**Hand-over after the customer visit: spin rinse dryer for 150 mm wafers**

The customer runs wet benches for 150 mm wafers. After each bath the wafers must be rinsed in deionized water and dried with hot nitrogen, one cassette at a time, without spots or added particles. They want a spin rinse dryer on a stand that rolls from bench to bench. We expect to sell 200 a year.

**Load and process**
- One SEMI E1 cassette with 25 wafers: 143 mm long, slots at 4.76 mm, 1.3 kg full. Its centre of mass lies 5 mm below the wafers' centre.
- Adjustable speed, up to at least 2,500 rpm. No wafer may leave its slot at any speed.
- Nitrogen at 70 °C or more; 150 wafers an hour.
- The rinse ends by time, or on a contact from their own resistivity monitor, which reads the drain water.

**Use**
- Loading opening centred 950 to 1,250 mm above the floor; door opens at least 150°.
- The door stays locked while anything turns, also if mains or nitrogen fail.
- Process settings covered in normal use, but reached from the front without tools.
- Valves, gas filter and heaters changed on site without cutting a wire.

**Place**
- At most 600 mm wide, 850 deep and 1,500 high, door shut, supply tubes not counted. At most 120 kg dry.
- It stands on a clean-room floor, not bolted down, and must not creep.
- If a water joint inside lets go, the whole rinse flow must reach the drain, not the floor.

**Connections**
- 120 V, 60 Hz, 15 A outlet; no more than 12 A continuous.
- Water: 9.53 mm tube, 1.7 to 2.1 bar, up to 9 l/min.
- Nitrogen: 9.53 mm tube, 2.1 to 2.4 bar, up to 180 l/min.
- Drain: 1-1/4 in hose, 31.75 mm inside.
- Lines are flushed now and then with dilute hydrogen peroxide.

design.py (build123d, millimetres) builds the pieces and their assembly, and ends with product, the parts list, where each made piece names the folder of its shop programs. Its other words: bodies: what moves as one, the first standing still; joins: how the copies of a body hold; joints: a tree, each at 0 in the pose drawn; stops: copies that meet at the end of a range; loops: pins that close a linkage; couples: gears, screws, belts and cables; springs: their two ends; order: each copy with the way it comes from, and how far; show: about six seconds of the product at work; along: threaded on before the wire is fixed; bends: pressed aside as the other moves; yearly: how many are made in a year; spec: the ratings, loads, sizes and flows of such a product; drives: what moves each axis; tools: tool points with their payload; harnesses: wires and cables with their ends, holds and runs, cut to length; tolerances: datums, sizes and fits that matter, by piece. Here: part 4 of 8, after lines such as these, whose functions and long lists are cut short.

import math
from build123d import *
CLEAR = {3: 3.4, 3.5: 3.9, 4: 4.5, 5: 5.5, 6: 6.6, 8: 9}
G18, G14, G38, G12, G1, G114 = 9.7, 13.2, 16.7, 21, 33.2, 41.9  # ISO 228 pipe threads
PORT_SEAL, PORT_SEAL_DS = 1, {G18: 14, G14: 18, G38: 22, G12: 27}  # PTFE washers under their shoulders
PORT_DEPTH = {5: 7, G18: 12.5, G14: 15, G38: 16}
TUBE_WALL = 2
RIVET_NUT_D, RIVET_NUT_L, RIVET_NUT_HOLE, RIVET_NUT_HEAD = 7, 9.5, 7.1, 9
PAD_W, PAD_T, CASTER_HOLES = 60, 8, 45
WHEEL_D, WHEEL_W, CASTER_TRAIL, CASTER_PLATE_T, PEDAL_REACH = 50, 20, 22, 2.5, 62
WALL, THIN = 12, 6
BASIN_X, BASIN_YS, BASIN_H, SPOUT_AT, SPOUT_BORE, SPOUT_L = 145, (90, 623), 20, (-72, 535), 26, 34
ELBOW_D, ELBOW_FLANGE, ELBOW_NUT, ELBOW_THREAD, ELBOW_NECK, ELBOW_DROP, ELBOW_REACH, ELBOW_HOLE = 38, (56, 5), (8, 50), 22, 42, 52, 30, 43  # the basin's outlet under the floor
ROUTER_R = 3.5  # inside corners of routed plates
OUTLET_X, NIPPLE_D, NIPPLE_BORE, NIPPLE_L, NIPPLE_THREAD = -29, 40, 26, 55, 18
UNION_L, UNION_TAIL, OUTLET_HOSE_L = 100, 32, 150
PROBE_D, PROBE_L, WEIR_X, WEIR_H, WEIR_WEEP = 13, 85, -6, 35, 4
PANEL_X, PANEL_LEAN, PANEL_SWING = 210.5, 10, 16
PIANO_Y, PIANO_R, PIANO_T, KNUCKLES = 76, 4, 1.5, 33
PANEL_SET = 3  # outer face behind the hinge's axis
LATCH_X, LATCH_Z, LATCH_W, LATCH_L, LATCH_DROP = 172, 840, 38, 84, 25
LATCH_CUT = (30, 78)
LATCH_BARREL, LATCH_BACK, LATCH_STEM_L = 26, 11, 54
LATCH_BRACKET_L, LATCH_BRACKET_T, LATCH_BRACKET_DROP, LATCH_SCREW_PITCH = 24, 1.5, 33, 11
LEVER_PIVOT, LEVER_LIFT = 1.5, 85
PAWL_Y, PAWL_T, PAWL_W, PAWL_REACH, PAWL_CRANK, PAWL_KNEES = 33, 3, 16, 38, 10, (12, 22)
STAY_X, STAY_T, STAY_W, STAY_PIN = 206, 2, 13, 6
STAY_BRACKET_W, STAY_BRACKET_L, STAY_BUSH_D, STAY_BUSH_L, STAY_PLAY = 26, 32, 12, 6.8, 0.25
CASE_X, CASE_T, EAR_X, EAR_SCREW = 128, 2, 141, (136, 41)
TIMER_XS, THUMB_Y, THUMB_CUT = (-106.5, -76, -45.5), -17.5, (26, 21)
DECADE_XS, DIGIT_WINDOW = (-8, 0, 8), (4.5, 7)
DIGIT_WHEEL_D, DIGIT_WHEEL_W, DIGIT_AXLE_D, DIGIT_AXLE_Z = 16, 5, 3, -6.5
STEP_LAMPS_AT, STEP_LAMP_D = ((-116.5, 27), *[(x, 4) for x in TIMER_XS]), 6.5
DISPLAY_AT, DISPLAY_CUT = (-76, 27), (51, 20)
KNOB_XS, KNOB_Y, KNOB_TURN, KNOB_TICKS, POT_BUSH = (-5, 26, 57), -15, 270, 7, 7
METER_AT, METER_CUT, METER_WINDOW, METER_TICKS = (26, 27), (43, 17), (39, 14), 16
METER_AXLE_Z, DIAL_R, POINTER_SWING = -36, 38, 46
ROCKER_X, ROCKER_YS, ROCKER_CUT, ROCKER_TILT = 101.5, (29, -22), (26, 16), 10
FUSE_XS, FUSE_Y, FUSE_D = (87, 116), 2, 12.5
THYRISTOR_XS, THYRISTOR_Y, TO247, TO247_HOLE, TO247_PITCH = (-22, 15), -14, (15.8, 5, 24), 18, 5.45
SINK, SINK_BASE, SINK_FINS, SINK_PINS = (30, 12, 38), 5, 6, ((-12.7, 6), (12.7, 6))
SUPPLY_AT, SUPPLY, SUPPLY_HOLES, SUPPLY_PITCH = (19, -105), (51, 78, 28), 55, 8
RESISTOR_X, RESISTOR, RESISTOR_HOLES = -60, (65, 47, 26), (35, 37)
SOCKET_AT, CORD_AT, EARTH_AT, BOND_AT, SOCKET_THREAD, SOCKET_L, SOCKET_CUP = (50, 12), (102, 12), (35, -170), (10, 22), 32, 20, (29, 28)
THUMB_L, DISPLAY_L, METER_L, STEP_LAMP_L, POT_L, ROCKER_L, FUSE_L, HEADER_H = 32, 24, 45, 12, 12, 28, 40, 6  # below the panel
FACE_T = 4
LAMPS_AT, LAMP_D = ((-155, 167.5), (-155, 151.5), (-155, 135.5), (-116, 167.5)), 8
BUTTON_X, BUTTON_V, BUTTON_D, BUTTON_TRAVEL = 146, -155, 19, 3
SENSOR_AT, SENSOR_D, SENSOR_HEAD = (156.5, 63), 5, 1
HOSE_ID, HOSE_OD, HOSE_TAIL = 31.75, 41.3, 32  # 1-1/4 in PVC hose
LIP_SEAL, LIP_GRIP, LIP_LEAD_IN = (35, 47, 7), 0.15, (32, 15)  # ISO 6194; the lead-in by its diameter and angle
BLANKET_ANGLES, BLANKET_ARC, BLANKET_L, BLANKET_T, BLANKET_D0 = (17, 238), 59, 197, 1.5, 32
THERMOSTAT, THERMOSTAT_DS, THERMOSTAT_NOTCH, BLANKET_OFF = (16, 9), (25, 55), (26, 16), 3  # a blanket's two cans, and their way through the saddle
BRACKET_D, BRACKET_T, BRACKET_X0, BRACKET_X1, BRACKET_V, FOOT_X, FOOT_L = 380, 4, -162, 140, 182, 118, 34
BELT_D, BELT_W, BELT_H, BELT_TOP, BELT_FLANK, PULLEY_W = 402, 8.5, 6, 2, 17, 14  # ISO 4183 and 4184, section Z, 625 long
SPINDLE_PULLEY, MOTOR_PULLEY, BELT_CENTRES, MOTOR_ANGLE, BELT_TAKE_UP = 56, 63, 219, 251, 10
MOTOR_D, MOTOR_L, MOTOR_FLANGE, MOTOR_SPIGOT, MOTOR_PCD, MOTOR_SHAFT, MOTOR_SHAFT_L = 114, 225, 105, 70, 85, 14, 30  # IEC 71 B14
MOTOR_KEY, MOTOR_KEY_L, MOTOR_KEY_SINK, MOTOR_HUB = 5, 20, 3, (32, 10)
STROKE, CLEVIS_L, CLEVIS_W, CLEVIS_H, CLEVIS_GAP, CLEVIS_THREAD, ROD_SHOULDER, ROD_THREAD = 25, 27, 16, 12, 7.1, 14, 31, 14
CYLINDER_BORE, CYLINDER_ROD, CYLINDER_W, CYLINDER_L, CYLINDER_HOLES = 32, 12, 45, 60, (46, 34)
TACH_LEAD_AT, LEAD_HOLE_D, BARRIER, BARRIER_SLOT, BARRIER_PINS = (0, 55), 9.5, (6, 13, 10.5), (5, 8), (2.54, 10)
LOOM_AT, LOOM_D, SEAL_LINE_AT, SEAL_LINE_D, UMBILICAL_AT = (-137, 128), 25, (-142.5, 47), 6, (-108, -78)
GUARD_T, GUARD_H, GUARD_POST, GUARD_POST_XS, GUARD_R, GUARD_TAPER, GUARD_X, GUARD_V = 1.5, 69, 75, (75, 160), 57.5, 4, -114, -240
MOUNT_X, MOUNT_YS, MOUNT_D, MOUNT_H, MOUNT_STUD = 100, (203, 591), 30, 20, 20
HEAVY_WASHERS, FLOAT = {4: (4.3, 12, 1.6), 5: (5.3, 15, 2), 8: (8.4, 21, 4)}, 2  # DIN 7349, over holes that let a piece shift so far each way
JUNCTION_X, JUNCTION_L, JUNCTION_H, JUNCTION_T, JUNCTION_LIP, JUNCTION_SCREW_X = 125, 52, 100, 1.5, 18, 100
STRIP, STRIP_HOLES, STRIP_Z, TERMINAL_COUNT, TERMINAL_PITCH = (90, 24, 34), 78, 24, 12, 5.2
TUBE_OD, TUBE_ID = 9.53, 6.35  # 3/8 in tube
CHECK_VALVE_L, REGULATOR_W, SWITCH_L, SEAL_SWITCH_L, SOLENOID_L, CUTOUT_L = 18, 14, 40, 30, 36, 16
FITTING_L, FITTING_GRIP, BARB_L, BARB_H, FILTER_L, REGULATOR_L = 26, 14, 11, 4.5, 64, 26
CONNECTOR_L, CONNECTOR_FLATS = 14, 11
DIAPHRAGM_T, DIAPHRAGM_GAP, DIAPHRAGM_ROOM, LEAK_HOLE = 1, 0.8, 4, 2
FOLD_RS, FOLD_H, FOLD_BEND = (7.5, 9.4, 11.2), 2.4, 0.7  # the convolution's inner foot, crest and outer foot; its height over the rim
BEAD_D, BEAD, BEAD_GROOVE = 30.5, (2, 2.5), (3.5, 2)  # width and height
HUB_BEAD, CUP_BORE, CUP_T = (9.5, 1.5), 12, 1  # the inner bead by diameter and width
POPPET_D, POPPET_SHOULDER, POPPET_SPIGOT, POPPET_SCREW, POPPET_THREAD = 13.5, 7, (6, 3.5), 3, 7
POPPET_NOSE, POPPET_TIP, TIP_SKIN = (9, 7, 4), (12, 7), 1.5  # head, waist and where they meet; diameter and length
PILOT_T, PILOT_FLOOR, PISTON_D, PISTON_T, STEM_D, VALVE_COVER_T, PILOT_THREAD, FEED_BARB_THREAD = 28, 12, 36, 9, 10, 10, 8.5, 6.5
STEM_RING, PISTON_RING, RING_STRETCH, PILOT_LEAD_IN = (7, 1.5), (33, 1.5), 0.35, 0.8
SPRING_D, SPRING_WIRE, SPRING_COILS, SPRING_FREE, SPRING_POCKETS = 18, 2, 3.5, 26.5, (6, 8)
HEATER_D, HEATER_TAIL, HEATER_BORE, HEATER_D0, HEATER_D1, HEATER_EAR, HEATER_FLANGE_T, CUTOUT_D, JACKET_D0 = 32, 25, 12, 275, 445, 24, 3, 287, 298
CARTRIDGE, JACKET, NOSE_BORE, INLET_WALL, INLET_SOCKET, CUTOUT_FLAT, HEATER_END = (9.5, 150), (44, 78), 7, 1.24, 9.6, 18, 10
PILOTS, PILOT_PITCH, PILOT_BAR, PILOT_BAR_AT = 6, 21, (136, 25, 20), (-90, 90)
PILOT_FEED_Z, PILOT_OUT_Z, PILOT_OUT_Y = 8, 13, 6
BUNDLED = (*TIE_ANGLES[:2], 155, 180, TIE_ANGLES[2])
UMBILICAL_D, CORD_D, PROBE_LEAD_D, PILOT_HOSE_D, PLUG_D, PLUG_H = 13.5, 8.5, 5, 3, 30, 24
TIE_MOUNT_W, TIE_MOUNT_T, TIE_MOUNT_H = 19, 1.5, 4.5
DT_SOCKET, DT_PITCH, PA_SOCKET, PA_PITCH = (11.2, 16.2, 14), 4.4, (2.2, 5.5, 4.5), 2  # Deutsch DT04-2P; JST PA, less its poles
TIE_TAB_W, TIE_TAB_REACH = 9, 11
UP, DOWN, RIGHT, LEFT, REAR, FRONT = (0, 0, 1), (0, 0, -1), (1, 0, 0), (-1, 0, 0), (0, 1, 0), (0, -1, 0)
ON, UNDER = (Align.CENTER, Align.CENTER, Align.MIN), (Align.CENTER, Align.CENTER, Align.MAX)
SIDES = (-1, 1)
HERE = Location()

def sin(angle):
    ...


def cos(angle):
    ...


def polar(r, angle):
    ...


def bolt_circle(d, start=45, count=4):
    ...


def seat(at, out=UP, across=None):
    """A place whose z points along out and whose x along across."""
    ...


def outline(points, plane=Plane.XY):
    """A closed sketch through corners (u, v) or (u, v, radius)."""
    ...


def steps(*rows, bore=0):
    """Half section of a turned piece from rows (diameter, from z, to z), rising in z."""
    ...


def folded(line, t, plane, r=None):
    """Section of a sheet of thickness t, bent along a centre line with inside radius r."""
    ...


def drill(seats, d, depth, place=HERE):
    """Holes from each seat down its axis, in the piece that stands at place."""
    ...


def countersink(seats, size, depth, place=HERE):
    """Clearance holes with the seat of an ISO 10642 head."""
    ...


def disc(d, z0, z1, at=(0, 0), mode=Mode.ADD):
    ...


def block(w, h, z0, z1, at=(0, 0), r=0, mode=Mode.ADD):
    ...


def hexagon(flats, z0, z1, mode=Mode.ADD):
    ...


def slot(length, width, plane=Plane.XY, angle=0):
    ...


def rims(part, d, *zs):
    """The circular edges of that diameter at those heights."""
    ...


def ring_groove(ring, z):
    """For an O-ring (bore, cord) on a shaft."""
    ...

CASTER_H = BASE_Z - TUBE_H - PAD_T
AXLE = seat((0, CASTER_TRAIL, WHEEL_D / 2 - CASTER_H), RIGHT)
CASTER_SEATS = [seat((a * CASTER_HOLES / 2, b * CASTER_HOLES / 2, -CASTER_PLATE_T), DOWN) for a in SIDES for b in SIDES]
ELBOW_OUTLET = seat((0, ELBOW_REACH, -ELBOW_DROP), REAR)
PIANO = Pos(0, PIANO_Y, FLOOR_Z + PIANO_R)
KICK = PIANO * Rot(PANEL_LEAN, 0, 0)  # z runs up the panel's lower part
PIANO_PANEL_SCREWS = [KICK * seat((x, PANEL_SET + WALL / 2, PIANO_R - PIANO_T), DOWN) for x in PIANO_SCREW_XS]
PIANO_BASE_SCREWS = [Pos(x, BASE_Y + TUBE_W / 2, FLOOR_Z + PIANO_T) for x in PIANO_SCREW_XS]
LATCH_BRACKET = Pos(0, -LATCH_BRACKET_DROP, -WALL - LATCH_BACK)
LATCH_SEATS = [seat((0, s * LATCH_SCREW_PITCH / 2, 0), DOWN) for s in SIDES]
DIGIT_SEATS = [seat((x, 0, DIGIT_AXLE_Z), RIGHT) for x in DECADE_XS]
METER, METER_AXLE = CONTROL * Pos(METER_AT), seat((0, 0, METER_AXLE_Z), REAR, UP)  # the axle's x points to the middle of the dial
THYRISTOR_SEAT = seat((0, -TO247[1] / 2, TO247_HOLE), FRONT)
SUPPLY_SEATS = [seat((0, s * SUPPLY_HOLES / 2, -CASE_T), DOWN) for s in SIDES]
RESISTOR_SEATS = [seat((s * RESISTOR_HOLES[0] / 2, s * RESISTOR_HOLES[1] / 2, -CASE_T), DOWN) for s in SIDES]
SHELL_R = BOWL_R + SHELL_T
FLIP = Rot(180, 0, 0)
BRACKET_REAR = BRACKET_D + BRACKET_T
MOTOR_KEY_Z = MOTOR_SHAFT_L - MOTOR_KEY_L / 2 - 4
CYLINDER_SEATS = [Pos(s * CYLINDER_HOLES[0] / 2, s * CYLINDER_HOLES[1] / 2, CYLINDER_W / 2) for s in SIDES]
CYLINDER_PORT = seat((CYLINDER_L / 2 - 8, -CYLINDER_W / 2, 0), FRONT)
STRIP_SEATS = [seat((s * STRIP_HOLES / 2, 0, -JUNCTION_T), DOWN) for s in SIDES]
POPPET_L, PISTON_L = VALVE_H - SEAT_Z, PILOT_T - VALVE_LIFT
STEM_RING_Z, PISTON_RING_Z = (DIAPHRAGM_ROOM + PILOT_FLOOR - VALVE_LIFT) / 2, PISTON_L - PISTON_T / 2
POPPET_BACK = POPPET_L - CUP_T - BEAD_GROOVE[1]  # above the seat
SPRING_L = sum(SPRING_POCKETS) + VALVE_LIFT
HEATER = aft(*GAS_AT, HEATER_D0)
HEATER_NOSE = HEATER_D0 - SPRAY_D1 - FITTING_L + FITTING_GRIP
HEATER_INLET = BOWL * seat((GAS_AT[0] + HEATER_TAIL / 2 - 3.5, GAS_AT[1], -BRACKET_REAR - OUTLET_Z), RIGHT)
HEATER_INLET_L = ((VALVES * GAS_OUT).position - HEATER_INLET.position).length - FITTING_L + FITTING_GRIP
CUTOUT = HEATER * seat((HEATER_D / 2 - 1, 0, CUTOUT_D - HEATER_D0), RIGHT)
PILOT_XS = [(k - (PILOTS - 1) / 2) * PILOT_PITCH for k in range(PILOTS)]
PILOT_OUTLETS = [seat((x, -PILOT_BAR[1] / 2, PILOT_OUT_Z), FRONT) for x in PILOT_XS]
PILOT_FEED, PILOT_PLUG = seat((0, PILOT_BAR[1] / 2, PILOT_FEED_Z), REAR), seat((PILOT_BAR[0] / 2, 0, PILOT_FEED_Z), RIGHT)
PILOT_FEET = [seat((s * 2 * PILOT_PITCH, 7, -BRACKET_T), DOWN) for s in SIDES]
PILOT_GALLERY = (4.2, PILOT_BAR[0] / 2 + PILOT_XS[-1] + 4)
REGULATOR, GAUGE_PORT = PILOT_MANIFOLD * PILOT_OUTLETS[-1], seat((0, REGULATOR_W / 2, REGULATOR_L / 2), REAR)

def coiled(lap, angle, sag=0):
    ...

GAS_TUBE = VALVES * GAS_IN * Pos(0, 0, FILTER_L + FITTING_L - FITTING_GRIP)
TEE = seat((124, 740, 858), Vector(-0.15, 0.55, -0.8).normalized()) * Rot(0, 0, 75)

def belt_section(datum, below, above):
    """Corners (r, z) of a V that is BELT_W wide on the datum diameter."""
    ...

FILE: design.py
def make_poppet():
    """The diaphragm's hub lies on its back, round the shoulder that sets the squeeze. The tapped hole is blind, and on the dry side."""
    (head, waist, neck), (spigot, long), tip = POPPET_NOSE, POPPET_SPIGOT, POPPET_TIP[1]
    with BuildPart() as p:
        revolve(steps((head, TIP_SKIN, neck), (waist, neck, tip), (POPPET_D, tip, POPPET_BACK), (POPPET_SHOULDER, POPPET_BACK, POPPET_L - CUP_T),
                      (spigot - 0.1, POPPET_L - CUP_T, POPPET_L + long)), Axis.Z)
        chamfer(rims(p, head, TIP_SKIN) + rims(p, POPPET_D, POPPET_BACK) + rims(p, spigot - 0.1, POPPET_L + long), 0.3)
        drill([Pos(0, 0, POPPET_L + long)], POPPET_SCREW, POPPET_THREAD)
    return p.part


def make_poppet_tip():
    """The face that shuts the seat. It is vulcanised over the poppet's nose and keys into its waist."""
    poppet, (d, long) = make_poppet(), POPPET_TIP
    with BuildPart() as p:
        revolve(outline([(0, 0), (d / 2, 0, 0.5), (POPPET_D / 2 - 0.25, long), (0, long)], Plane.XZ), Axis.Z)
        add(poppet, mode=Mode.SUBTRACT)
    return p.part


def make_diaphragm():
    """Parts the fluid from all that slides. The two blocks close on each other over its outer bead, cup and poppet over its inner one: each is squeezed by a fifth.
    The convolution rolls through the lift without stretching."""
    (wide, high), (hub_d, hub_wide) = BEAD, HUB_BEAD
    hub, rim = POPPET_BACK + DIAPHRAGM_T / 2, POPPET_L - DIAPHRAGM_T / 2
    with BuildPart() as p:
        revolve(folded([(hub_d / 2, hub), *zip(FOLD_RS, (hub, rim + FOLD_H, rim)), (BEAD_D / 2, rim)], DIAPHRAGM_T, Plane.XZ, FOLD_BEND), Axis.Z)
        for d, w, root, crest in ((hub_d, hub_wide, POPPET_BACK, POPPET_BACK + high), (BEAD_D, wide, POPPET_L, POPPET_L - high)):
            revolve(outline([((d - w) / 2, root), ((d - w) / 2, crest, 0.4 * w), ((d + w) / 2, crest, 0.4 * w), ((d + w) / 2, root)], Plane.XZ), Axis.Z)
    return p.part


def make_diaphragm_cup():
    """Stands on the poppet's shoulder, so that neither screw nor spring bears on the rubber. Its lip locks the inner bead in."""
    lip = POPPET_BACK + DIAPHRAGM_GAP
    with BuildPart() as p:
        revolve(steps((POPPET_D, lip, POPPET_L), bore=POPPET_SPIGOT[0]), Axis.Z)
        disc(CUP_BORE, lip, POPPET_L - CUP_T, mode=Mode.SUBTRACT)
        chamfer(rims(p, POPPET_D, lip), 0.3)
    return p.part


def make_valve_piston():
    """Its stem stands on the cup. A locked screw through it draws cup and poppet together, metal on metal."""
    (spigot, long), stem, piston = POPPET_SPIGOT, STEM_D - 0.1, PISTON_D - 0.2
    with BuildPart() as p:
        revolve(steps((stem, 0, PISTON_L - PISTON_T), (piston, PISTON_L - PISTON_T, PISTON_L), bore=CLEAR[POPPET_SCREW]), Axis.Z)
        chamfer(rims(p, stem, 0) + rims(p, piston, PISTON_L - PISTON_T, PISTON_L), 0.3)
        ring_groove(STEM_RING, STEM_RING_Z)
        ring_groove(PISTON_RING, PISTON_RING_Z)
        drill([FLIP], spigot, long + 0.5)
        drill([Pos(0, 0, PISTON_L)], SPRING_D + 1, SPRING_POCKETS[0])
    return p.part


def make_valve_spring():
    with BuildPart() as p:
        revolve(steps((SPRING_D, 0, SPRING_L), bore=SPRING_D - 2 * SPRING_WIRE), Axis.Z)
    return p.part


def make_heater_body():
    """The cut-out sits at the outlet, where the gas is hottest."""
    shoulder, long = BRACKET_REAR - HEATER_D0, HEATER_D1 - HEATER_D0
    with BuildPart() as p:
        revolve(steps((TUBE_OD, -HEATER_NOSE, 0), (HEATER_D, 0, shoulder), (HEATER_TAIL, shoulder, long), bore=NOSE_BORE), Axis.Z)
        fillet(rims(p, TUBE_OD, 0), 3)
        chamfer(rims(p, HEATER_D, 0) + rims(p, HEATER_TAIL, long), 1)
        chamfer(rims(p, TUBE_OD, -HEATER_NOSE), 0.3)
        disc(HEATER_BORE, HEATER_END, long, mode=Mode.SUBTRACT)
        drill([Pos(0, 0, long)], G38, PORT_DEPTH[G38])
        drill([HEATER_INLET * FLIP], INLET_SOCKET, HEATER_D, HEATER)
        drill([HEATER_INLET], NOSE_BORE, HEATER_TAIL / 4, HEATER)
        with Locations(HEATER.inverse() * CUTOUT):
            Box(CUTOUT_FLAT, CUTOUT_FLAT, 2, align=ON, mode=Mode.SUBTRACT)
        drill([CUTOUT], 4, 5.7, HEATER)
    return p.part


def make_heater_inlet():
    with BuildPart() as p:
        revolve(steps((TUBE_OD, 0, HEATER_INLET_L), bore=TUBE_OD - 2 * INLET_WALL), Axis.Z)
    return p.part


def make_heater_flange():
    """Heater and valve block follow the manifold's fitting, and are screwed down where they come to lie."""
    with BuildPart() as p:
        block(HEATER_D + 10, 2 * HEATER_EAR + 18, 0, HEATER_FLANGE_T, r=10)
        Hole(HEATER_TAIL / 2 + 0.1)
        drill([Pos(0, s * HEATER_EAR, HEATER_FLANGE_T) for s in SIDES], 4 + 2 * FLOAT, HEATER_FLANGE_T)
    return p.part


def make_solenoid_manifold():
    """Each pilot valve takes gas from the gallery through its stud, and gives it back through the hole beside it."""
    long, wide, high = PILOT_BAR
    with BuildPart() as p:
        block(long, wide, 0, high)
        drill([PILOT_PLUG], *PILOT_GALLERY)
        drill([Pos(x, 0, high) for x in PILOT_XS], 5, high - PILOT_FEED_Z)
        drill([Pos(x, -PILOT_OUT_Y, high) for x in PILOT_XS], 2, high - PILOT_OUT_Z)
        drill([PILOT_PLUG, PILOT_FEED, *PILOT_OUTLETS], 5, PORT_DEPTH[5])
        drill([PILOT_FEED], 3, wide / 2)
        drill(PILOT_FEET, 4, BRACKET_T + 10)
    return p.part


# ---------------------------------------------------------------- standard parts

SOCKET = {3: 2.5, 4: 3, 5: 4, 6: 5, 8: 6}
FLATS = {4: 7, 5: 8, 6: 10, 7: 10, 8: 13, 16: 24, 19: 22, 32: 36}


def make_cap_screw(d, length):
    head = {3: 5.5, 4: 7, 5: 8.5, 6: 10, 8: 13}[d]
    with BuildPart() as p:
        revolve(steps((d, -length, 0), (head, 0, d)), Axis.Z)
        hexagon(SOCKET[d], 0.45 * d, d, Mode.SUBTRACT)
    return p.part


def make_sunk_screw(d, length, head=2.24, cross=False):
    with BuildPart() as p:
        revolve(outline([(0, -length), (d / 2, -length), (d / 2, (1 - head) * d / 2), (head * d / 2, 0), (0, 0)], Plane.XZ), Axis.Z)
        if cross:
            block(1.1 * d, d / 5, -0.3 * d, 0, mode=Mode.SUBTRACT)
            block(d / 5, 1.1 * d, -0.3 * d, 0, mode=Mode.SUBTRACT)
        else:
            hexagon(0.62 * d, -0.44 * d, 0, Mode.SUBTRACT)
    return p.part


def make_pan_screw(d, length):
    head, high = {3: (5.6, 2.4), 3.5: (6.6, 2.9), 4: (8, 3.1), 4.2: (8, 3.5), 5: (9.5, 3.7)}[d]
    with BuildPart() as p:
        revolve(outline([(0, -length), (d / 2, -length), (d / 2, 0), (head / 2, 0), (head / 2, high, 0.55 * high), (0, high)], Plane.XZ), Axis.Z)
        block(d, d / 5, 0.4 * high, high, mode=Mode.SUBTRACT)
        block(d / 5, d, 0.4 * high, high, mode=Mode.SUBTRACT)
    return p.part


def make_bolt(d, length):
    with BuildPart() as p:
        disc(d, -length, 0)
        hexagon(FLATS[d], 0, {6: 4, 8: 5.3}[d])
    return p.part


def make_set_screw(d, length):
    with BuildPart() as p:
        disc(d, -length, 0)
        hexagon(d / 2, -0.4 * length, 0, Mode.SUBTRACT)
    return p.part


def make_nut(d, high, flats=None):
    with BuildPart() as p:
        hexagon(flats or FLATS[d], 0, high)
        Hole(d / 2)
    return p.part


def make_lock_nut(d):
    high, top = {4: (3.2, 5), 5: (4.7, 6.2), 6: (5.2, 7), 8: (6.8, 9.2), 16: (14.8, 19.6)}[d]
    with BuildPart() as p:
        hexagon(FLATS[d], 0, high)
        disc(0.9 * FLATS[d], high, top)
        Hole(d / 2)
    return p.part


def make_ring(bore, outside, high):
    """Washers, spacers, bearing rings, seals and straight lengths of tube."""
    with BuildPart() as p:
        revolve(steps((outside, 0, high), bore=bore), Axis.Z)
    return p.part


def make_port_washer(thread):
    return make_ring(thread + 0.1, PORT_SEAL_DS[thread], PORT_SEAL)


def make_dowel(d, length):
    with BuildPart() as p:
        disc(d, 0, length)
        chamfer(rims(p, d, 0, length), min(d, length) / 12)
    return p.part


def make_key(wide, length):
    with BuildPart() as p:
        extrude(slot(length, wide), amount=wide)
    return p.part


def make_o_ring(bore, cord):
    with BuildPart() as p:
        Torus((bore + cord) / 2, cord / 2)
    return p.part


def make_clinch_nut():
    with BuildPart() as p:
        revolve(steps((5.4, -0.9, 0), (7.9, 0, 2), bore=4), Axis.Z)
    return p.part


def make_rivet_nut():
    r, head = RIVET_NUT_D / 2, RIVET_NUT_HEAD / 2
    bulge = [(r, -TUBE_WALL - 1.5), (head + 0.3, -TUBE_WALL - 1.5, 0.6), (head + 0.3, -TUBE_WALL, 0.6), (r, -TUBE_WALL)]
    with BuildPart() as p:
        revolve(outline([(2.5, -RIVET_NUT_L), (r, -RIVET_NUT_L), *bulge, (r, r - head), (head, 0), (2.5, 0)], Plane.XZ), Axis.Z)
        drill([HERE], 5.4, TUBE_WALL + 1.5)
    return p.part


def make_guard_post():
    with BuildPart() as p:
        hexagon(FLATS[4], 0, GUARD_POST)
        disc(4, -6, 0)
        drill([Pos(0, 0, GUARD_POST)], 4, 10)
    return p.part


def make_gland(d, grip):
    cap, high = {12: (16.7, 22), 16: (21.2, 25)}[d]
    with BuildPart() as p:
        revolve(steps((d, -8, 5.5), (cap, 5.5, high - 5), (d + 1.5, high - 5, high)), Axis.Z)
        hexagon(d + 3, 0, 3.5)
        Hole(grip / 2)
    return p.part


def make_bumper():
    with BuildPart() as p:
        Cone(3.35, 4, 3, align=UNDER)
    return p.part


# ---------------------------------------------------------------- bought units

def make_caster_plate():
    with BuildPart() as p:
        block(PAD_W, PAD_W, -CASTER_PLATE_T, 0, r=6)
        revolve(steps((16, -15, -12.2), (10, -12.2, -9), (38, -9, -CASTER_PLATE_T)), Axis.Z)
        drill(CASTER_SEATS, CLEAR[6], CASTER_PLATE_T)
    return p.part


def make_caster_fork():
    low = WHEEL_D / 2 - CASTER_H
    with BuildPart() as p:
        extrude(outline([(-17, -9.1), (-17, -16), (CASTER_TRAIL - 4, low - 8, 6), (CASTER_TRAIL + 9, low - 8, 6), (17, -9.1)], Plane.YZ), amount=WHEEL_W / 2 + 3, both=True)
        block(WHEEL_W + 0.6, 2 * WHEEL_D, -CASTER_H, -12.1, mode=Mode.SUBTRACT)
        extrude(folded([(12, -10.6), (PEDAL_REACH - 16, -10.6), (PEDAL_REACH, -16)], 3, Plane.YZ), amount=WHEEL_W / 2, both=True)  # the brake's pedal, drawn released
        Hole(5.05)
        with Locations(AXLE):
            Cylinder(4, WHEEL_W + 10)
    return p.part


def make_caster_wheel():
    with BuildPart() as p:
        revolve(steps((WHEEL_D, -WHEEL_W / 2, WHEEL_W / 2), bore=8.1), Axis.Z)
        fillet(rims(p, WHEEL_D, -WHEEL_W / 2, WHEEL_W / 2), 3)
    return p.part


def knuckles(first):
    pitch = 2 * PANEL_X / KNUCKLES
    return [seat(((k + 0.5) * pitch - PANEL_X, 0, 0), RIGHT) for k in range(first, KNUCKLES, 2)], pitch


def piano_leaf(first, reach, z0):
    own, pitch = knuckles(first)
    block(2 * PANEL_X, reach, z0, z0 + PIANO_T, (0, reach / 2))
    with Locations(*knuckles(1 - first)[0]):
        Box(2 * PIANO_R + 1, 2 * PIANO_R + 1, pitch + 0.4, mode=Mode.SUBTRACT)
    with Locations(*own):
        Cylinder(PIANO_R, pitch - 0.4)


def make_piano_hinge_base():
    with BuildPart() as p:
        piano_leaf(0, 32, -PIANO_R)
        Cylinder(PIANO_R - PIANO_T, 2 * PANEL_X - 1, rotation=(0, 90, 0))
        drill(PIANO_BASE_SCREWS, CLEAR[5], PIANO_T, PIANO)
        drill([s * FLIP for s in PIANO_PANEL_SCREWS], 8, WALL, PIANO)  # lets the other leaf's screws through
    return p.part


def make_piano_hinge_leaf():
    with BuildPart() as p:
        piano_leaf(1, PANEL_SET + WALL, PIANO_R - PIANO_T)
        Cylinder(PIANO_R - PIANO_T + 0.05, 2 * PANEL_X, rotation=(0, 90, 0), mode=Mode.SUBTRACT)
        countersink(PIANO_PANEL_SCREWS, 3.125, PIANO_T, KICK)
    return p.part


def make_latch_housing():
    with BuildPart() as p:
        block(LATCH_W, LATCH_L, 0, 6, (0, -LATCH_DROP), r=5)
        block(LATCH_W, LATCH_L, 2, 6, (0, -16.5 - LATCH_L / 2), mode=Mode.SUBTRACT)
        block(LATCH_CUT[0] - 0.4, LATCH_CUT[1] - 0.4, -WALL - 2, 0, (0, -LATCH_DROP), r=ROUTER_R)
        disc(LATCH_BARREL, -WALL - LATCH_BACK, -WALL)
        block(12, LATCH_SCREW_PITCH + 12, LATCH_BRACKET_T - WALL - LATCH_BACK, -WALL, (0, -LATCH_BRACKET_DROP), r=5)
        drill([LATCH_BRACKET * s for s in LATCH_SEATS], 4, LATCH_BACK + 2)
        block(26, 29.5, -7, 6, (0, -2.25), mode=Mode.SUBTRACT)
        Hole(4.05)
    return p.part


def make_latch_stem():
    collar = -WALL - LATCH_BACK - 0.1
    with BuildPart() as p:
        revolve(steps((8, -LATCH_STEM_L, collar - 2), (12, collar - 2, collar), (8, collar, -6.9), (14, -6.9, -4)), Axis.Z)
        for s in SIDES:
            block(2, 8, -LATCH_STEM_L, 4 - PAWL_Y, (s * 4, 0), mode=Mode.SUBTRACT)
        block(8, 6, -4, LEVER_PIVOT)
        with Locations(seat((0, 0, LEVER_PIVOT), RIGHT)):
            Cylinder(3, 8)
            Cylinder(1.5, 18)
    return p.part


def make_latch_lever():
    end = -LATCH_DROP - LATCH_L / 2
    with BuildPart() as p:
        half = [(LATCH_W / 2, end, 5), (LATCH_W / 2, -17), (9, -17), (9, 0)]
        extrude(outline(half + [(-x, *rest) for x, *rest in half[::-1]], Plane.XY.offset(2)), amount=4)
        with Locations(seat((0, 0, LEVER_PIVOT), RIGHT)):
            Cylinder(4.4, 18)
            Cylinder(3.2, 8.2, mode=Mode.SUBTRACT)
            Cylinder(1.55, 18, mode=Mode.SUBTRACT)
        for turn in (0, LEVER_LIFT / 2, LEVER_LIFT):
            with Locations(Pos(0, 0, LEVER_PIVOT) * Rot(turn, 0, 0)):
                Box(8.2, 6, 6, align=UNDER, mode=Mode.SUBTRACT)
    return p.part


def make_shoulder_screw():
    shoulder = STAY_T + 2 * STAY_PLAY
    with BuildPart() as p:
        revolve(steps((5, -10, 0), (STAY_PIN, 0, shoulder), (11, shoulder, shoulder + 3)), Axis.Z)
        hexagon(3, shoulder + 1, shoulder + 3, Mode.SUBTRACT)
    return p.part


def snap_in(cut, deep, rim=1.5, high=2):
    """Bezel, body and catches of a unit that snaps into a rectangular hole of the controller's panels."""
    w, h = cut
    block(w + 2 * rim, h + 2 * rim, 0, high, r=0.8)
    block(w - 0.2, h - 0.2, -deep, 0)
    extrude(outline([(-w / 2 - 0.4, -CASE_T), (w / 2 + 0.4, -CASE_T), (w / 2 - 0.2, -CASE_T - 5), (0.2 - w / 2, -CASE_T - 5)], Plane.XZ), amount=3, both=True)


def snap_barrel(d, sheet, deep):
    """Body and catch of a round unit that snaps into a sheet."""
    r = d / 2 - 0.05
    revolve(outline([(0, -deep), (r, -deep), (r, -sheet - 4), (r + 0.4, -sheet), (r, -sheet), (r, 0), (0, 0)], Plane.XZ), Axis.Z)


def header(poles, z):
    """Shroud of a JST PH header under a unit."""
    block(2 * poles + 3.4, 6.1, z - HEADER_H, z)
    block(2 * poles + 2, 4.7, z - HEADER_H, z, mode=Mode.SUBTRACT)


def make_thumbwheel_switch():
    pitch = DECADE_XS[1] - DECADE_XS[0]
    with BuildPart() as p:
        snap_in(THUMB_CUT, THUMB_L - HEADER_H)
        header(7, HEADER_H - THUMB_L)
        with Locations(*DIGIT_SEATS):
            Cylinder(DIGIT_WHEEL_D / 2 + 0.2, DIGIT_WHEEL_W + 0.2, mode=Mode.SUBTRACT)
            Cylinder(DIGIT_AXLE_D / 2, DIGIT_WHEEL_W + 0.2)
        with Locations((0, 0, 2)), GridLocations(pitch, 0, len(DECADE_XS) + 1, 1):  # seams between the decades
            Box(0.4, 2 * THUMB_CUT[1], 0.8, mode=Mode.SUBTRACT)
        for x in DECADE_XS:
            block(*DIGIT_WINDOW, 0, 2, (x, 0), mode=Mode.SUBTRACT)
            for s in SIDES:
                block(DIGIT_WINDOW[0], 3.5, 2, 4, (x, s * 8))
    return p.part


def make_digit_wheel():
    with BuildPart() as p:
        with BuildSketch():
            RegularPolygon(DIGIT_WHEEL_D / 2, 10)
            Circle(DIGIT_AXLE_D / 2 + 0.05, mode=Mode.SUBTRACT)
        extrude(amount=DIGIT_WHEEL_W / 2, both=True)
    return p.part


def make_time_display():
    with BuildPart() as p:
        snap_in(DISPLAY_CUT, DISPLAY_L - HEADER_H, 2.5)
        header(5, HEADER_H - DISPLAY_L)
        block(DISPLAY_CUT[0] - 5, DISPLAY_CUT[1] - 5, 1, 2, mode=Mode.SUBTRACT)
    return p.part


def make_speed_meter():
    with BuildPart() as p:
        snap_in(METER_CUT, METER_L)
        block(*METER_WINDOW, METER_AXLE_Z - 4, 2, mode=Mode.SUBTRACT)
        with Locations(METER_AXLE):
            Cylinder(1, METER_WINDOW[1])
    return p.part


def meter_band(r, z0, z1):
    """A strip that is curved about the meter's axle and spans its window."""
    revolve(steps((2 * r, z0, z1), bore=2 * r - 2), Axis.Z)
    block(r, METER_WINDOW[0], z0, z1, (r, 0), mode=Mode.INTERSECT)


def make_meter_dial():
    with BuildPart() as p:
        meter_band(DIAL_R, -METER_WINDOW[1] / 2, METER_WINDOW[1] / 2 - 2)
        with PolarLocations(DIAL_R, METER_TICKS, -POINTER_SWING / 2, POINTER_SWING, endpoint=True):
            Box(0.6, 0.3, METER_WINDOW[1] / 2, align=ON, mode=Mode.SUBTRACT)
    return p.part


def make_meter_pointer():
    top, tip = METER_WINDOW[1] / 2 - 0.1, DIAL_R + 1
    with BuildPart() as p:
        disc(5, -top, top)
        extrude(outline([(0, top - 1.3), (tip - 0.6, top - 1.3), (tip - 0.6, -2), (tip, -2), (tip, top - 0.5), (0, top - 0.5)], Plane.XZ), amount=0.3, both=True)
        Hole(1.05)
    return p.part


def make_meter_lens():
    with BuildPart() as p:
        meter_band(DIAL_R + 2.5, -METER_WINDOW[1] / 2, METER_WINDOW[1] / 2)
    return p.part


def make_step_lamp():
    with BuildPart() as p:
        snap_barrel(STEP_LAMP_D, CASE_T, STEP_LAMP_L)
        revolve(outline([(0, 0), (4, 0), (4, 1.5), (2.5, 1.5), (2.5, 4, 2), (0, 4)], Plane.XZ), Axis.Z)
    return p.part


def make_fuse_holder():
    with BuildPart() as p:
        snap_barrel(FUSE_D, CASE_T, FUSE_L)
        revolve(steps((16, 0, 3), (14, 3, 10)), Axis.Z)
        with Locations((0, 0, 4)), PolarLocations(7.3, 12):
            Cylinder(1, 6, align=ON, mode=Mode.SUBTRACT)
        block(9, 1.2, 8.5, 10, mode=Mode.SUBTRACT)
    return p.part


def make_rocker_switch():
    with BuildPart() as p:
        snap_in(ROCKER_CUT, ROCKER_L, 2)
        block(24, 13.2, -4, 2, mode=Mode.SUBTRACT)
        Cylinder(1.05, 15, rotation=(90, 0, 0), mode=Mode.SUBTRACT)
    return p.part


def make_rocker():
    low = (11 * sin(ROCKER_TILT) - 4) / cos(ROCKER_TILT)
    with BuildPart() as p:
        extrude(outline([(-11, low), (11, low), (11, 2.5), (2.8, 3.5), (2, 11, 1), (-2, 11, 1), (-2.8, 3.5), (-11, 2.5)], Plane.XZ), amount=6.5, both=True)
        Cylinder(1, 14.8, rotation=(90, 0, 0))
    return p.part


def make_potentiometer():
    with BuildPart() as p:
        revolve(steps((17, -POT_L, -CASE_T), (POT_BUSH, -CASE_T, 3)), Axis.Z)
        revolve(steps((12.2, -8.1, -5.9), (4.1, -5.9, 3)), Axis.Z, mode=Mode.SUBTRACT)
    return p.part


def make_potentiometer_shaft():
    with BuildPart() as p:
        revolve(steps((12, -8, -6), (4, -6, 12)), Axis.Z)
    return p.part


def make_knob():
    with BuildPart() as p:
        revolve(outline([(6.5, 0.5), (9.5, 0.5), (8.5, 14), (0, 15), (0, 12), (2, 12), (2, 4), (6.5, 4)], Plane.XZ), Axis.Z)
        block(0.8, 7, 13.6, 15, (0, 5.5), mode=Mode.SUBTRACT)
    return p.part


def make_power_supply():
    with BuildPart() as p:
        block(*SUPPLY[:2], 0, SUPPLY[2])
        block(SUPPLY[0] - 4, 14, SUPPLY[2] / 2, SUPPLY[2], (0, SUPPLY[1] / 2 - 7), mode=Mode.SUBTRACT)
        with Locations((0, SUPPLY[1] / 2 - 6, SUPPLY[2] / 2)), GridLocations(SUPPLY_PITCH, 0, 5, 1):  # terminal screws
            Cylinder(2.8, 2, align=ON)
        drill(SUPPLY_SEATS, 3, CASE_T + 6)
    return p.part


def make_brake_resistor():
    long, wide, high = RESISTOR
    with BuildPart() as p:
        block(long, wide, 0, 3.5)
        block(long, high, 3.5, high)
        with Locations(seat((0, 0, high / 2), RIGHT)):
            Cylinder(1.5, long + 22)
        drill(RESISTOR_SEATS, CLEAR[4], CASE_T + 3.5)
    return p.part


def make_thyristor():
    wide, thick, high = TO247
    with BuildPart() as p:
        block(wide, thick, 3, high)
        with GridLocations(TO247_PITCH, 0, 3, 1):
            Box(2.4, 0.6, 3, align=ON)
            Box(1.3, 0.6, 3, align=UNDER)
        drill([THYRISTOR_SEAT], 3.6, thick)
    return p.part


def make_heat_sink():
    wide, deep, high = SINK
    with BuildPart() as p:
        block(wide, SINK_BASE, 0, high, (0, (TO247[1] + SINK_BASE) / 2))
        with Locations((0, (TO247[1] + deep) / 2)), GridLocations((wide - 1.5) / (SINK_FINS - 1), 0, SINK_FINS, 1):
            Box(1.5, deep, high, align=ON)
        for pin in SINK_PINS:
            disc(2.4, -3, 0, pin)
        drill([THYRISTOR_SEAT], 3, TO247[1] + SINK_BASE)
    return p.part


def make_umbilical_socket():
    """The cup on its back is potted once the wires are soldered."""
    with BuildPart() as p:
        revolve(steps((SOCKET_CUP[0], -SOCKET_CUP[1], -12), (SOCKET_THREAD, -12, 0), (40, 0, SOCKET_L)), Axis.Z)
        hexagon(41, 0, 3)
        revolve(steps((35, 4, SOCKET_L), bore=30), Axis.Z, mode=Mode.SUBTRACT)
    return p.part


def make_monitor_socket():  # IEC 61076-2-104, for the contact of a resistivity monitor
    with BuildPart() as p:
        disc(8, -9, 10)
        hexagon(11, 0, 3)
        drill([Pos(0, 0, 10)], 6, 6)
    return p.part


def make_terminal_strip():
    long, wide, high = STRIP
    with BuildPart() as p:
        block(long, 15, 0, 8)
        with Locations((0, 0, 4)), GridLocations(TERMINAL_PITCH, 0, TERMINAL_COUNT, 1):
            Box(TERMINAL_PITCH - 0.2, wide, high - 4, align=ON)
        drill(STRIP_SEATS, 4, JUNCTION_T + 8)
    return p.part


def make_grommet():
    with BuildPart() as p:
        revolve(steps((LOOM_D + 6, -BRACKET_T - 2.5, -BRACKET_T), (LOOM_D, -BRACKET_T, 0), (LOOM_D + 3, 0, 2.5), bore=LOOM_D - 8), Axis.Z)
        block(LOOM_D, 14, -2 * BRACKET_T, BRACKET_T, (-LOOM_D / 2, 0), mode=Mode.SUBTRACT)
    return p.part


def make_lead_grommet():
    with BuildPart() as p:
        revolve(steps((LEAD_HOLE_D + 3, -BRACKET_T - 1.5, -BRACKET_T), (LEAD_HOLE_D, -BRACKET_T, 0), (LEAD_HOLE_D + 1.5, 0, 1.5), bore=5.5), Axis.Z)
    return p.part


def make_light_barrier():
    wide, long, high = BARRIER
    with BuildPart() as p:
        block(wide, long, 0, high)
        block(wide, BARRIER_SLOT[0], high - BARRIER_SLOT[1], high, mode=Mode.SUBTRACT)
    return p.part


def make_weld_stud():
    with BuildPart() as p:
        revolve(steps((5.5, 0, 0.8), (4, 0.8, 12)), Axis.Z)
    return p.part


def tie_bridge():
    block(7, 9, TIE_MOUNT_T, TIE_MOUNT_H)
    block(7, 4.5, TIE_MOUNT_T, 3.2, mode=Mode.SUBTRACT)


def make_tie_mount():
    with BuildPart() as p:
        block(TIE_MOUNT_W, TIE_MOUNT_W, 0, TIE_MOUNT_T, r=1.5)
        tie_bridge()
    return p.part


def make_tie_tab():
    with BuildPart() as p:
        block(TIE_TAB_REACH + TIE_TAB_W, TIE_TAB_W, 0, TIE_MOUNT_T, (TIE_TAB_REACH / 2, 0), r=1)
        tie_bridge()
        drill([Pos(TIE_TAB_REACH, 0, TIE_MOUNT_T)], CLEAR[4], TIE_MOUNT_T)
    return p.part


def make_mains_plug():  # NEMA 5-15
    with BuildPart() as p:
        revolve(outline([(0, 0), (6, 0), (7, 18), (PLUG_D / 2, 28), (PLUG_D / 2, 48), (0, 48)], Plane.XZ), Axis.Z)
        block(PLUG_D + 2, PLUG_H, 0, 48, mode=Mode.INTERSECT)
        for s in SIDES:
            block(1.5, 6.35, 48, 64, (s * 6.35, -3.2))
        disc(4.8, 48, 68, (0, 8.7))
    return p.part


def make_probe_plug():
    with BuildPart() as p:
        revolve(outline([(0, 0), (4, 0), (5, 14), (8.5, 26), (8.5, 38), (10, 38), (10, 52), (0, 52)], Plane.XZ), Axis.Z)
        drill([Pos(0, 0, 52)], 16, 8)
    return p.part


def make_lamp():
    with BuildPart() as p:
        snap_barrel(LAMP_D, FACE_T, 28)
        revolve(outline([(0, 0), (5.2, 0), (5.2, 1.5), (3.8, 2), (3.6, 8, 1), (0, 8)], Plane.XZ), Axis.Z)
    return p.part


def make_button_switch():
    with BuildPart() as p:
        revolve(steps((18, -42, -14), (BUTTON_D, -14, 0), (24, 0, 8)), Axis.Z)
        revolve(steps((12.2, -10 - BUTTON_TRAVEL, -8), (8.1, -8, 1), (20.2, 1, 8)), Axis.Z, mode=Mode.SUBTRACT)
    return p.part


def make_button():
    with BuildPart() as p:
        revolve(steps((12, -10, -8), (8, -8, 4.5), (20, 4.5, 9)), Axis.Z)
        fillet(rims(p, 20, 9), 1)
    return p.part


def make_door_sensor():
    with BuildPart() as p:
        revolve(steps((SENSOR_D, -25, 0), (SENSOR_D + 2, 0, SENSOR_HEAD)), Axis.Z)
    return p.part


def make_blanket():
    r = SHELL_R + BLANKET_T
    with BuildPart() as p:
        revolve(outline([(SHELL_R, -BLANKET_L), (r, -BLANKET_L), (r, 0), (SHELL_R, 0)], Plane.XZ.rotated((0, 0, -BLANKET_ARC / 2))), Axis.Z, BLANKET_ARC)
        with Locations(*[seat((r - 0.5, 0, -d), RIGHT) for d in THERMOSTAT_DS]):  # thermostat and cut-out
            Cylinder(THERMOSTAT[0] / 2, THERMOSTAT[1], align=ON)
    return p.part


def make_nozzle(orifice):
    with BuildPart() as p:
        revolve(steps((G18, -6, 0), (9, 0, 16)), Axis.Z)
        hexagon(11, 0, 10)
        disc(4, -6, 13, mode=Mode.SUBTRACT)
        Hole(orifice / 2)
    return p.part

def make_tube_fitting():
    with BuildPart() as p:
        revolve(steps((G14, PORT_SEAL - 10, PORT_SEAL), (15, PORT_SEAL, FITTING_L)), Axis.Z)
        hexagon(19, PORT_SEAL, 7)
        hexagon(19, FITTING_L - 15, FITTING_L - 1)
        Hole(TUBE_ID / 2)
        disc(TUBE_OD, FITTING_L - FITTING_GRIP, FITTING_L, mode=Mode.SUBTRACT)
    return p.part


def make_barb(thread=5, long=4, bore=1.6):
    """An elbow; its hose leaves along x, held by a nut."""
    with BuildPart() as p:
        disc(thread, -long, 0)
        hexagon(round(thread + 2), 0, 2)
        hexagon(7, 2, 7)
        with Locations(seat((0, 0, BARB_H), RIGHT)):
            Cylinder(2.3, BARB_L - 1, align=ON)
            Cylinder(1.3, BARB_L, align=ON)
            Cylinder(0.7, BARB_L, align=ON, mode=Mode.SUBTRACT)
        disc(bore, -long, BARB_H + 1, mode=Mode.SUBTRACT)
    return p.part


def make_purge_connector():
    """Straight, so that it can be screwed in close behind the bowl's back."""
    with BuildPart() as p:
        revolve(steps((G18, -FEED_BARB_THREAD, 0), (4.6, 0, CONNECTOR_L - 1), (2.6, CONNECTOR_L - 1, CONNECTOR_L)), Axis.Z)
        hexagon(CONNECTOR_FLATS, 0, 5)
        Hole(0.7)
    return p.part


def make_seal_regulator():
    with BuildPart() as p:
        disc(5, -4, 0)
        hexagon(10, 0, 4)
        block(REGULATOR_W, REGULATOR_W, 4, REGULATOR_L, r=2)
        Hole(1)
        drill([GAUGE_PORT], 2, REGULATOR_W / 2)
        drill([Pos(0, 0, REGULATOR_L), GAUGE_PORT], 5, 5.5)
    return p.part


def make_check_valve():
    with BuildPart() as p:
        disc(G18, -FEED_BARB_THREAD, 0)
        hexagon(14, 0, CHECK_VALVE_L)
        drill([Pos(0, 0, CHECK_VALVE_L)], G18, PILOT_THREAD)
        disc(3, -FEED_BARB_THREAD, 4, mode=Mode.SUBTRACT)
    return p.part


def make_bulkhead_barb():
    with BuildPart() as p:
        add(make_barb())
        revolve(steps((2.6, -FACE_T - BARB_L, -4), bore=1.6), Axis.Z)
    return p.part


def make_port_plug(thread, long, washer=0):
    with BuildPart() as p:
        disc(thread, -long, washer)
        hexagon(PORT_SEAL_DS.get(thread) or FLATS[thread], washer, washer + 4)
    return p.part


def make_gas_filter():
    with BuildPart() as p:
        revolve(steps((G14, PORT_SEAL - 10, PORT_SEAL), (18, PORT_SEAL, 8), (32, 8, FILTER_L - 12), (18, FILTER_L - 12, FILTER_L)), Axis.Z)
        hexagon(19, FILTER_L - 10, FILTER_L)
        Hole(TUBE_ID / 2)
        drill([Pos(0, 0, FILTER_L)], G14, 12)
    return p.part


def make_pressure_switch():
    wide, long, deep = DT_SOCKET
    with BuildPart() as p:
        revolve(steps((G18, -7, PORT_SEAL), (12, PORT_SEAL, 7), (28, 7, SWITCH_L - deep)), Axis.Z)
        hexagon(14, PORT_SEAL, 7)
        block(wide + 3, long + 3, SWITCH_L - deep, SWITCH_L, r=1.5)
        block(wide, long, SWITCH_L - deep, SWITCH_L, mode=Mode.SUBTRACT)
        for s in SIDES:
            disc(1.6, SWITCH_L - deep, SWITCH_L - 2, (s * DT_PITCH / 2, 0))
    return p.part


def pa_socket(poles, z):
    """For a latching JST PA plug, in the end of a unit."""
    ends, wide, deep = PA_SOCKET
    block(ends + poles * PA_PITCH, wide, z - deep, z, mode=Mode.SUBTRACT)


def make_seal_switch():
    with BuildPart() as p:
        revolve(steps((5, -4, 0), (8, 0, 5), (16, 5, SEAL_SWITCH_L)), Axis.Z)
        hexagon(10, 0, 5)
        pa_socket(2, SEAL_SWITCH_L)
    return p.part


def make_solenoid_valve(poles=2):
    with BuildPart() as p:
        revolve(steps((5, -5, 0), (19, 0, 30), (15, 30, SOLENOID_L)), Axis.Z)
        pa_socket(poles, SOLENOID_L)
    return p.part


def make_seal_valve():
    """One coil fills the door's seal and the other vents it; without current it stays as it is. Its button vents by hand."""
    with BuildPart() as p:
        add(make_solenoid_valve(3))
        disc(3, SOLENOID_L, SOLENOID_L + 2, (0, -5))
    return p.part


def make_heater_cartridge():
    with BuildPart() as p:
        revolve(steps((CARTRIDGE[0], PORT_SEAL - CARTRIDGE[1], -10), (G38, -10, PORT_SEAL), (12, PORT_SEAL, 18)), Axis.Z)
        hexagon(22, PORT_SEAL, 9)
    return p.part


def make_heater_cutout():
    with BuildPart() as p:
        revolve(steps((4, -3.5, 0), (16, 0, CUTOUT_L)), Axis.Z)
        disc(3, CUTOUT_L, CUTOUT_L + 2, (0, -5))  # reset button
    return p.part


def make_motor():
    with BuildPart() as p:
        revolve(steps((MOTOR_D, -MOTOR_L, -12), (MOTOR_FLANGE, -12, 0), (MOTOR_SPIGOT, 0, 2.5)), Axis.Z)
        fillet(rims(p, MOTOR_D, -MOTOR_L), 8)
        with Locations(seat((0, 0, 30 - MOTOR_L), REAR)):  # brush caps
            Cylinder(11, MOTOR_D + 12)
        revolve(steps((MOTOR_SHAFT + 6.2, -40.1, -29.9), (MOTOR_SHAFT + 0.1, -29.9, 2.5)), Axis.Z, mode=Mode.SUBTRACT)
        drill([Pos(at) for at in bolt_circle(MOTOR_PCD)], 6, 14)
    return p.part


def make_motor_shaft():
    with BuildPart() as p:
        revolve(steps((MOTOR_SHAFT + 6, -40, -30), (MOTOR_SHAFT, -30, MOTOR_SHAFT_L)), Axis.Z)
        extrude(slot(MOTOR_KEY_L, MOTOR_KEY, Plane(seat((0, MOTOR_SHAFT / 2, MOTOR_KEY_Z), REAR, UP))), amount=-MOTOR_KEY_SINK, mode=Mode.SUBTRACT)
    return p.part


def make_belt():
    """Round the spindle's pulley at the origin and the motor's on +x."""
    small, large = SPINDLE_PULLEY / 2, MOTOR_PULLEY / 2
    leave = 90 + math.degrees(math.asin((large - small) / BELT_CENTRES))
    near, far = [Vector(polar(small, s * leave)) for s in SIDES], [Vector(polar(large, s * leave)) + Vector(BELT_CENTRES, 0) for s in SIDES]
    with BuildPart() as p:
        with BuildLine() as path:
            ThreePointArc(near[1], (-small, 0), near[0])
            Line(near[0], far[0])
            ThreePointArc(far[0], (BELT_CENTRES + large, 0), far[1])
            Line(far[1], near[1])
        sweep(outline(belt_section(SPINDLE_PULLEY, BELT_H - BELT_TOP, BELT_TOP), Plane.XZ.rotated((0, 0, leave))), path.wire())
    return p.part


def make_cylinder():
    with BuildPart() as p:
        Box(CYLINDER_L, CYLINDER_W, CYLINDER_W)
        chamfer(p.edges().filter_by(Axis.X), 1)
        with Locations(seat((0, 0, 0), RIGHT)):
            Cylinder(CYLINDER_BORE / 2 + 0.05, STROKE + 8, mode=Mode.SUBTRACT)
        Box(CYLINDER_L / 2, CYLINDER_ROD + 0.1, CYLINDER_ROD + 0.1, align=(Align.MAX, Align.CENTER, Align.CENTER), mode=Mode.SUBTRACT)
        drill(CYLINDER_SEATS, CLEAR[4], CYLINDER_W)
        drill([CYLINDER_PORT], 5, 6)
    return p.part


def make_cylinder_rod():
    """Along z from its shoulder; the square rod keeps the roller from turning."""
    piston = -4 - (CYLINDER_L + STROKE) / 2
    with BuildPart() as p:
        disc(6, 0, ROD_THREAD)
        block(CYLINDER_ROD, CYLINDER_ROD, piston, 0)
        disc(CYLINDER_BORE, piston - 4, piston + 4)
    return p.part


def make_rubber_mount():
    with BuildPart() as p:
        revolve(steps((MOUNT_D, 0, MOUNT_H), (8, MOUNT_H, MOUNT_H + MOUNT_STUD)), Axis.Z)
        drill([FLIP], 8, 11)
    return p.part


def make_bowl_seal():
    """Its springless lip points into the bowl. Nitrogen from behind lifts it off the drive plate's neck; without gas, as drawn, it closes."""
    inner, outer, high = LIP_SEAL[0] / 2, LIP_SEAL[1] / 2, LIP_SEAL[2]
    lip = [(inner + 1.5, high), (inner - LIP_GRIP, 1.5), (inner + 0.5, 0.5), (inner + 2, 0.5), (inner + 2.5, high - 2)]
    with BuildPart() as p:
        revolve(outline([*lip, (outer - 1.5, high - 2), (outer - 1.5, 0), (outer, 0), (outer, high)], Plane.XZ), Axis.Z)
    return p.part


def make_hose(long, tail, both=False):
    """An end is drawn as its tail stretches it."""
    with BuildPart() as p:
        revolve(steps((HOSE_OD, 0, long), bore=HOSE_ID), Axis.Z)
        disc(HOSE_TAIL - 0.08, 0, tail + 2, mode=Mode.SUBTRACT)
        if both:
            disc(HOSE_TAIL - 0.08, long - tail - 2, long, mode=Mode.SUBTRACT)
    return p.part


def make_hose_clamp():
    with BuildPart() as p:
        disc(HOSE_OD + 1.6, -6, 6)
        with Locations(seat((0, HOSE_OD / 2 + 4.5, 0), RIGHT)):
            Cylinder(4.2, 22)
        Hole(HOSE_OD / 2)
    return p.part


def make_union():
    with BuildPart() as p:
        revolve(steps((50, 0, 12), (70, 12, 44), (52, 44, 72), (42, 72, UNION_L), (HOSE_TAIL, UNION_L, UNION_L + UNION_TAIL)), Axis.Z)
        with Locations((0, 0, 14)), PolarLocations(35, 16):
            Box(4, 5, 28, align=ON)
        hexagon(46, UNION_L - 14, UNION_L - 2)
        Hole(NIPPLE_BORE / 2)
        drill([FLIP], G1, NIPPLE_THREAD + 2)
    return p.part


def make_leak_elbow():  # the hose to the room's drain passes under the base
    flange, thick = ELBOW_FLANGE
    with BuildPart() as p:
        revolve(steps((ELBOW_D, -ELBOW_DROP - ELBOW_D / 2, -thick), (flange, -thick, 0), (G114, 0, ELBOW_THREAD), (ELBOW_D, ELBOW_THREAD, ELBOW_NECK),
                      (HOSE_TAIL, ELBOW_NECK, ELBOW_NECK + UNION_TAIL)), Axis.Z)
        chamfer(rims(p, HOSE_TAIL, ELBOW_NECK + UNION_TAIL), 0.8)
        with Locations(ELBOW_OUTLET * Pos(0, 0, UNION_TAIL)):
            Cylinder(HOSE_TAIL / 2, ELBOW_REACH + UNION_TAIL, align=UNDER)
            Cylinder(SPOUT_BORE / 2 - 0.5, ELBOW_REACH + UNION_TAIL, align=UNDER, mode=Mode.SUBTRACT)
        disc(SPOUT_BORE, -ELBOW_DROP - SPOUT_BORE / 2, ELBOW_NECK + UNION_TAIL, mode=Mode.SUBTRACT)
    return p.part


def make_resistivity_probe():
    with BuildPart() as p:
        revolve(steps((PROBE_D, -PROBE_L, -13), (G12, -13, PORT_SEAL), (22, PORT_SEAL, 26), (10, 26, 36)), Axis.Z)
        hexagon(27, PORT_SEAL, 10)
    return p.part


def supply_tube(start, through, end, way):
    """A tube that leaves its fitting at start, and runs through the points to the end, where it heads that way."""
    *points, tip = [(start.inverse() * Pos(q)).position for q in (*through, Vector(end) - Vector(way) * 2 * FITTING_GRIP, end)]
    with BuildLine() as path:
        Spline((0, 0, 2 * FITTING_GRIP), *points, tangents=(UP, (tip - points[-1]).normalized()), tangent_scalars=(1, 1))
    with BuildSketch(Plane.XY.offset(2 * FITTING_GRIP), Plane(points[-1], z_dir=tip - points[-1])) as sections:
        Circle(TUBE_OD / 2)
        Circle(TUBE_ID / 2, mode=Mode.SUBTRACT)
    first, last = sections.sketch.faces().sort_by_distance((0, 0, 0))
    sweep(first, path.edge())
    extrude(first, amount=-2 * FITTING_GRIP)
    extrude(last, amount=2 * FITTING_GRIP)


def make_gas_tube():
    lead = [(70, 535, 975), (86, 595, 945), (76, 646, 947), (37, 690, 970)]
    lap = [coiled(0, a) for a in (*BUNDLED, 225, 260, 290)]
    with BuildPart() as p:
        supply_tube(GAS_TUBE, [*lead, *lap, (89, 802, 780)], TEE.position, -Plane(TEE).z_dir)
    return p.part
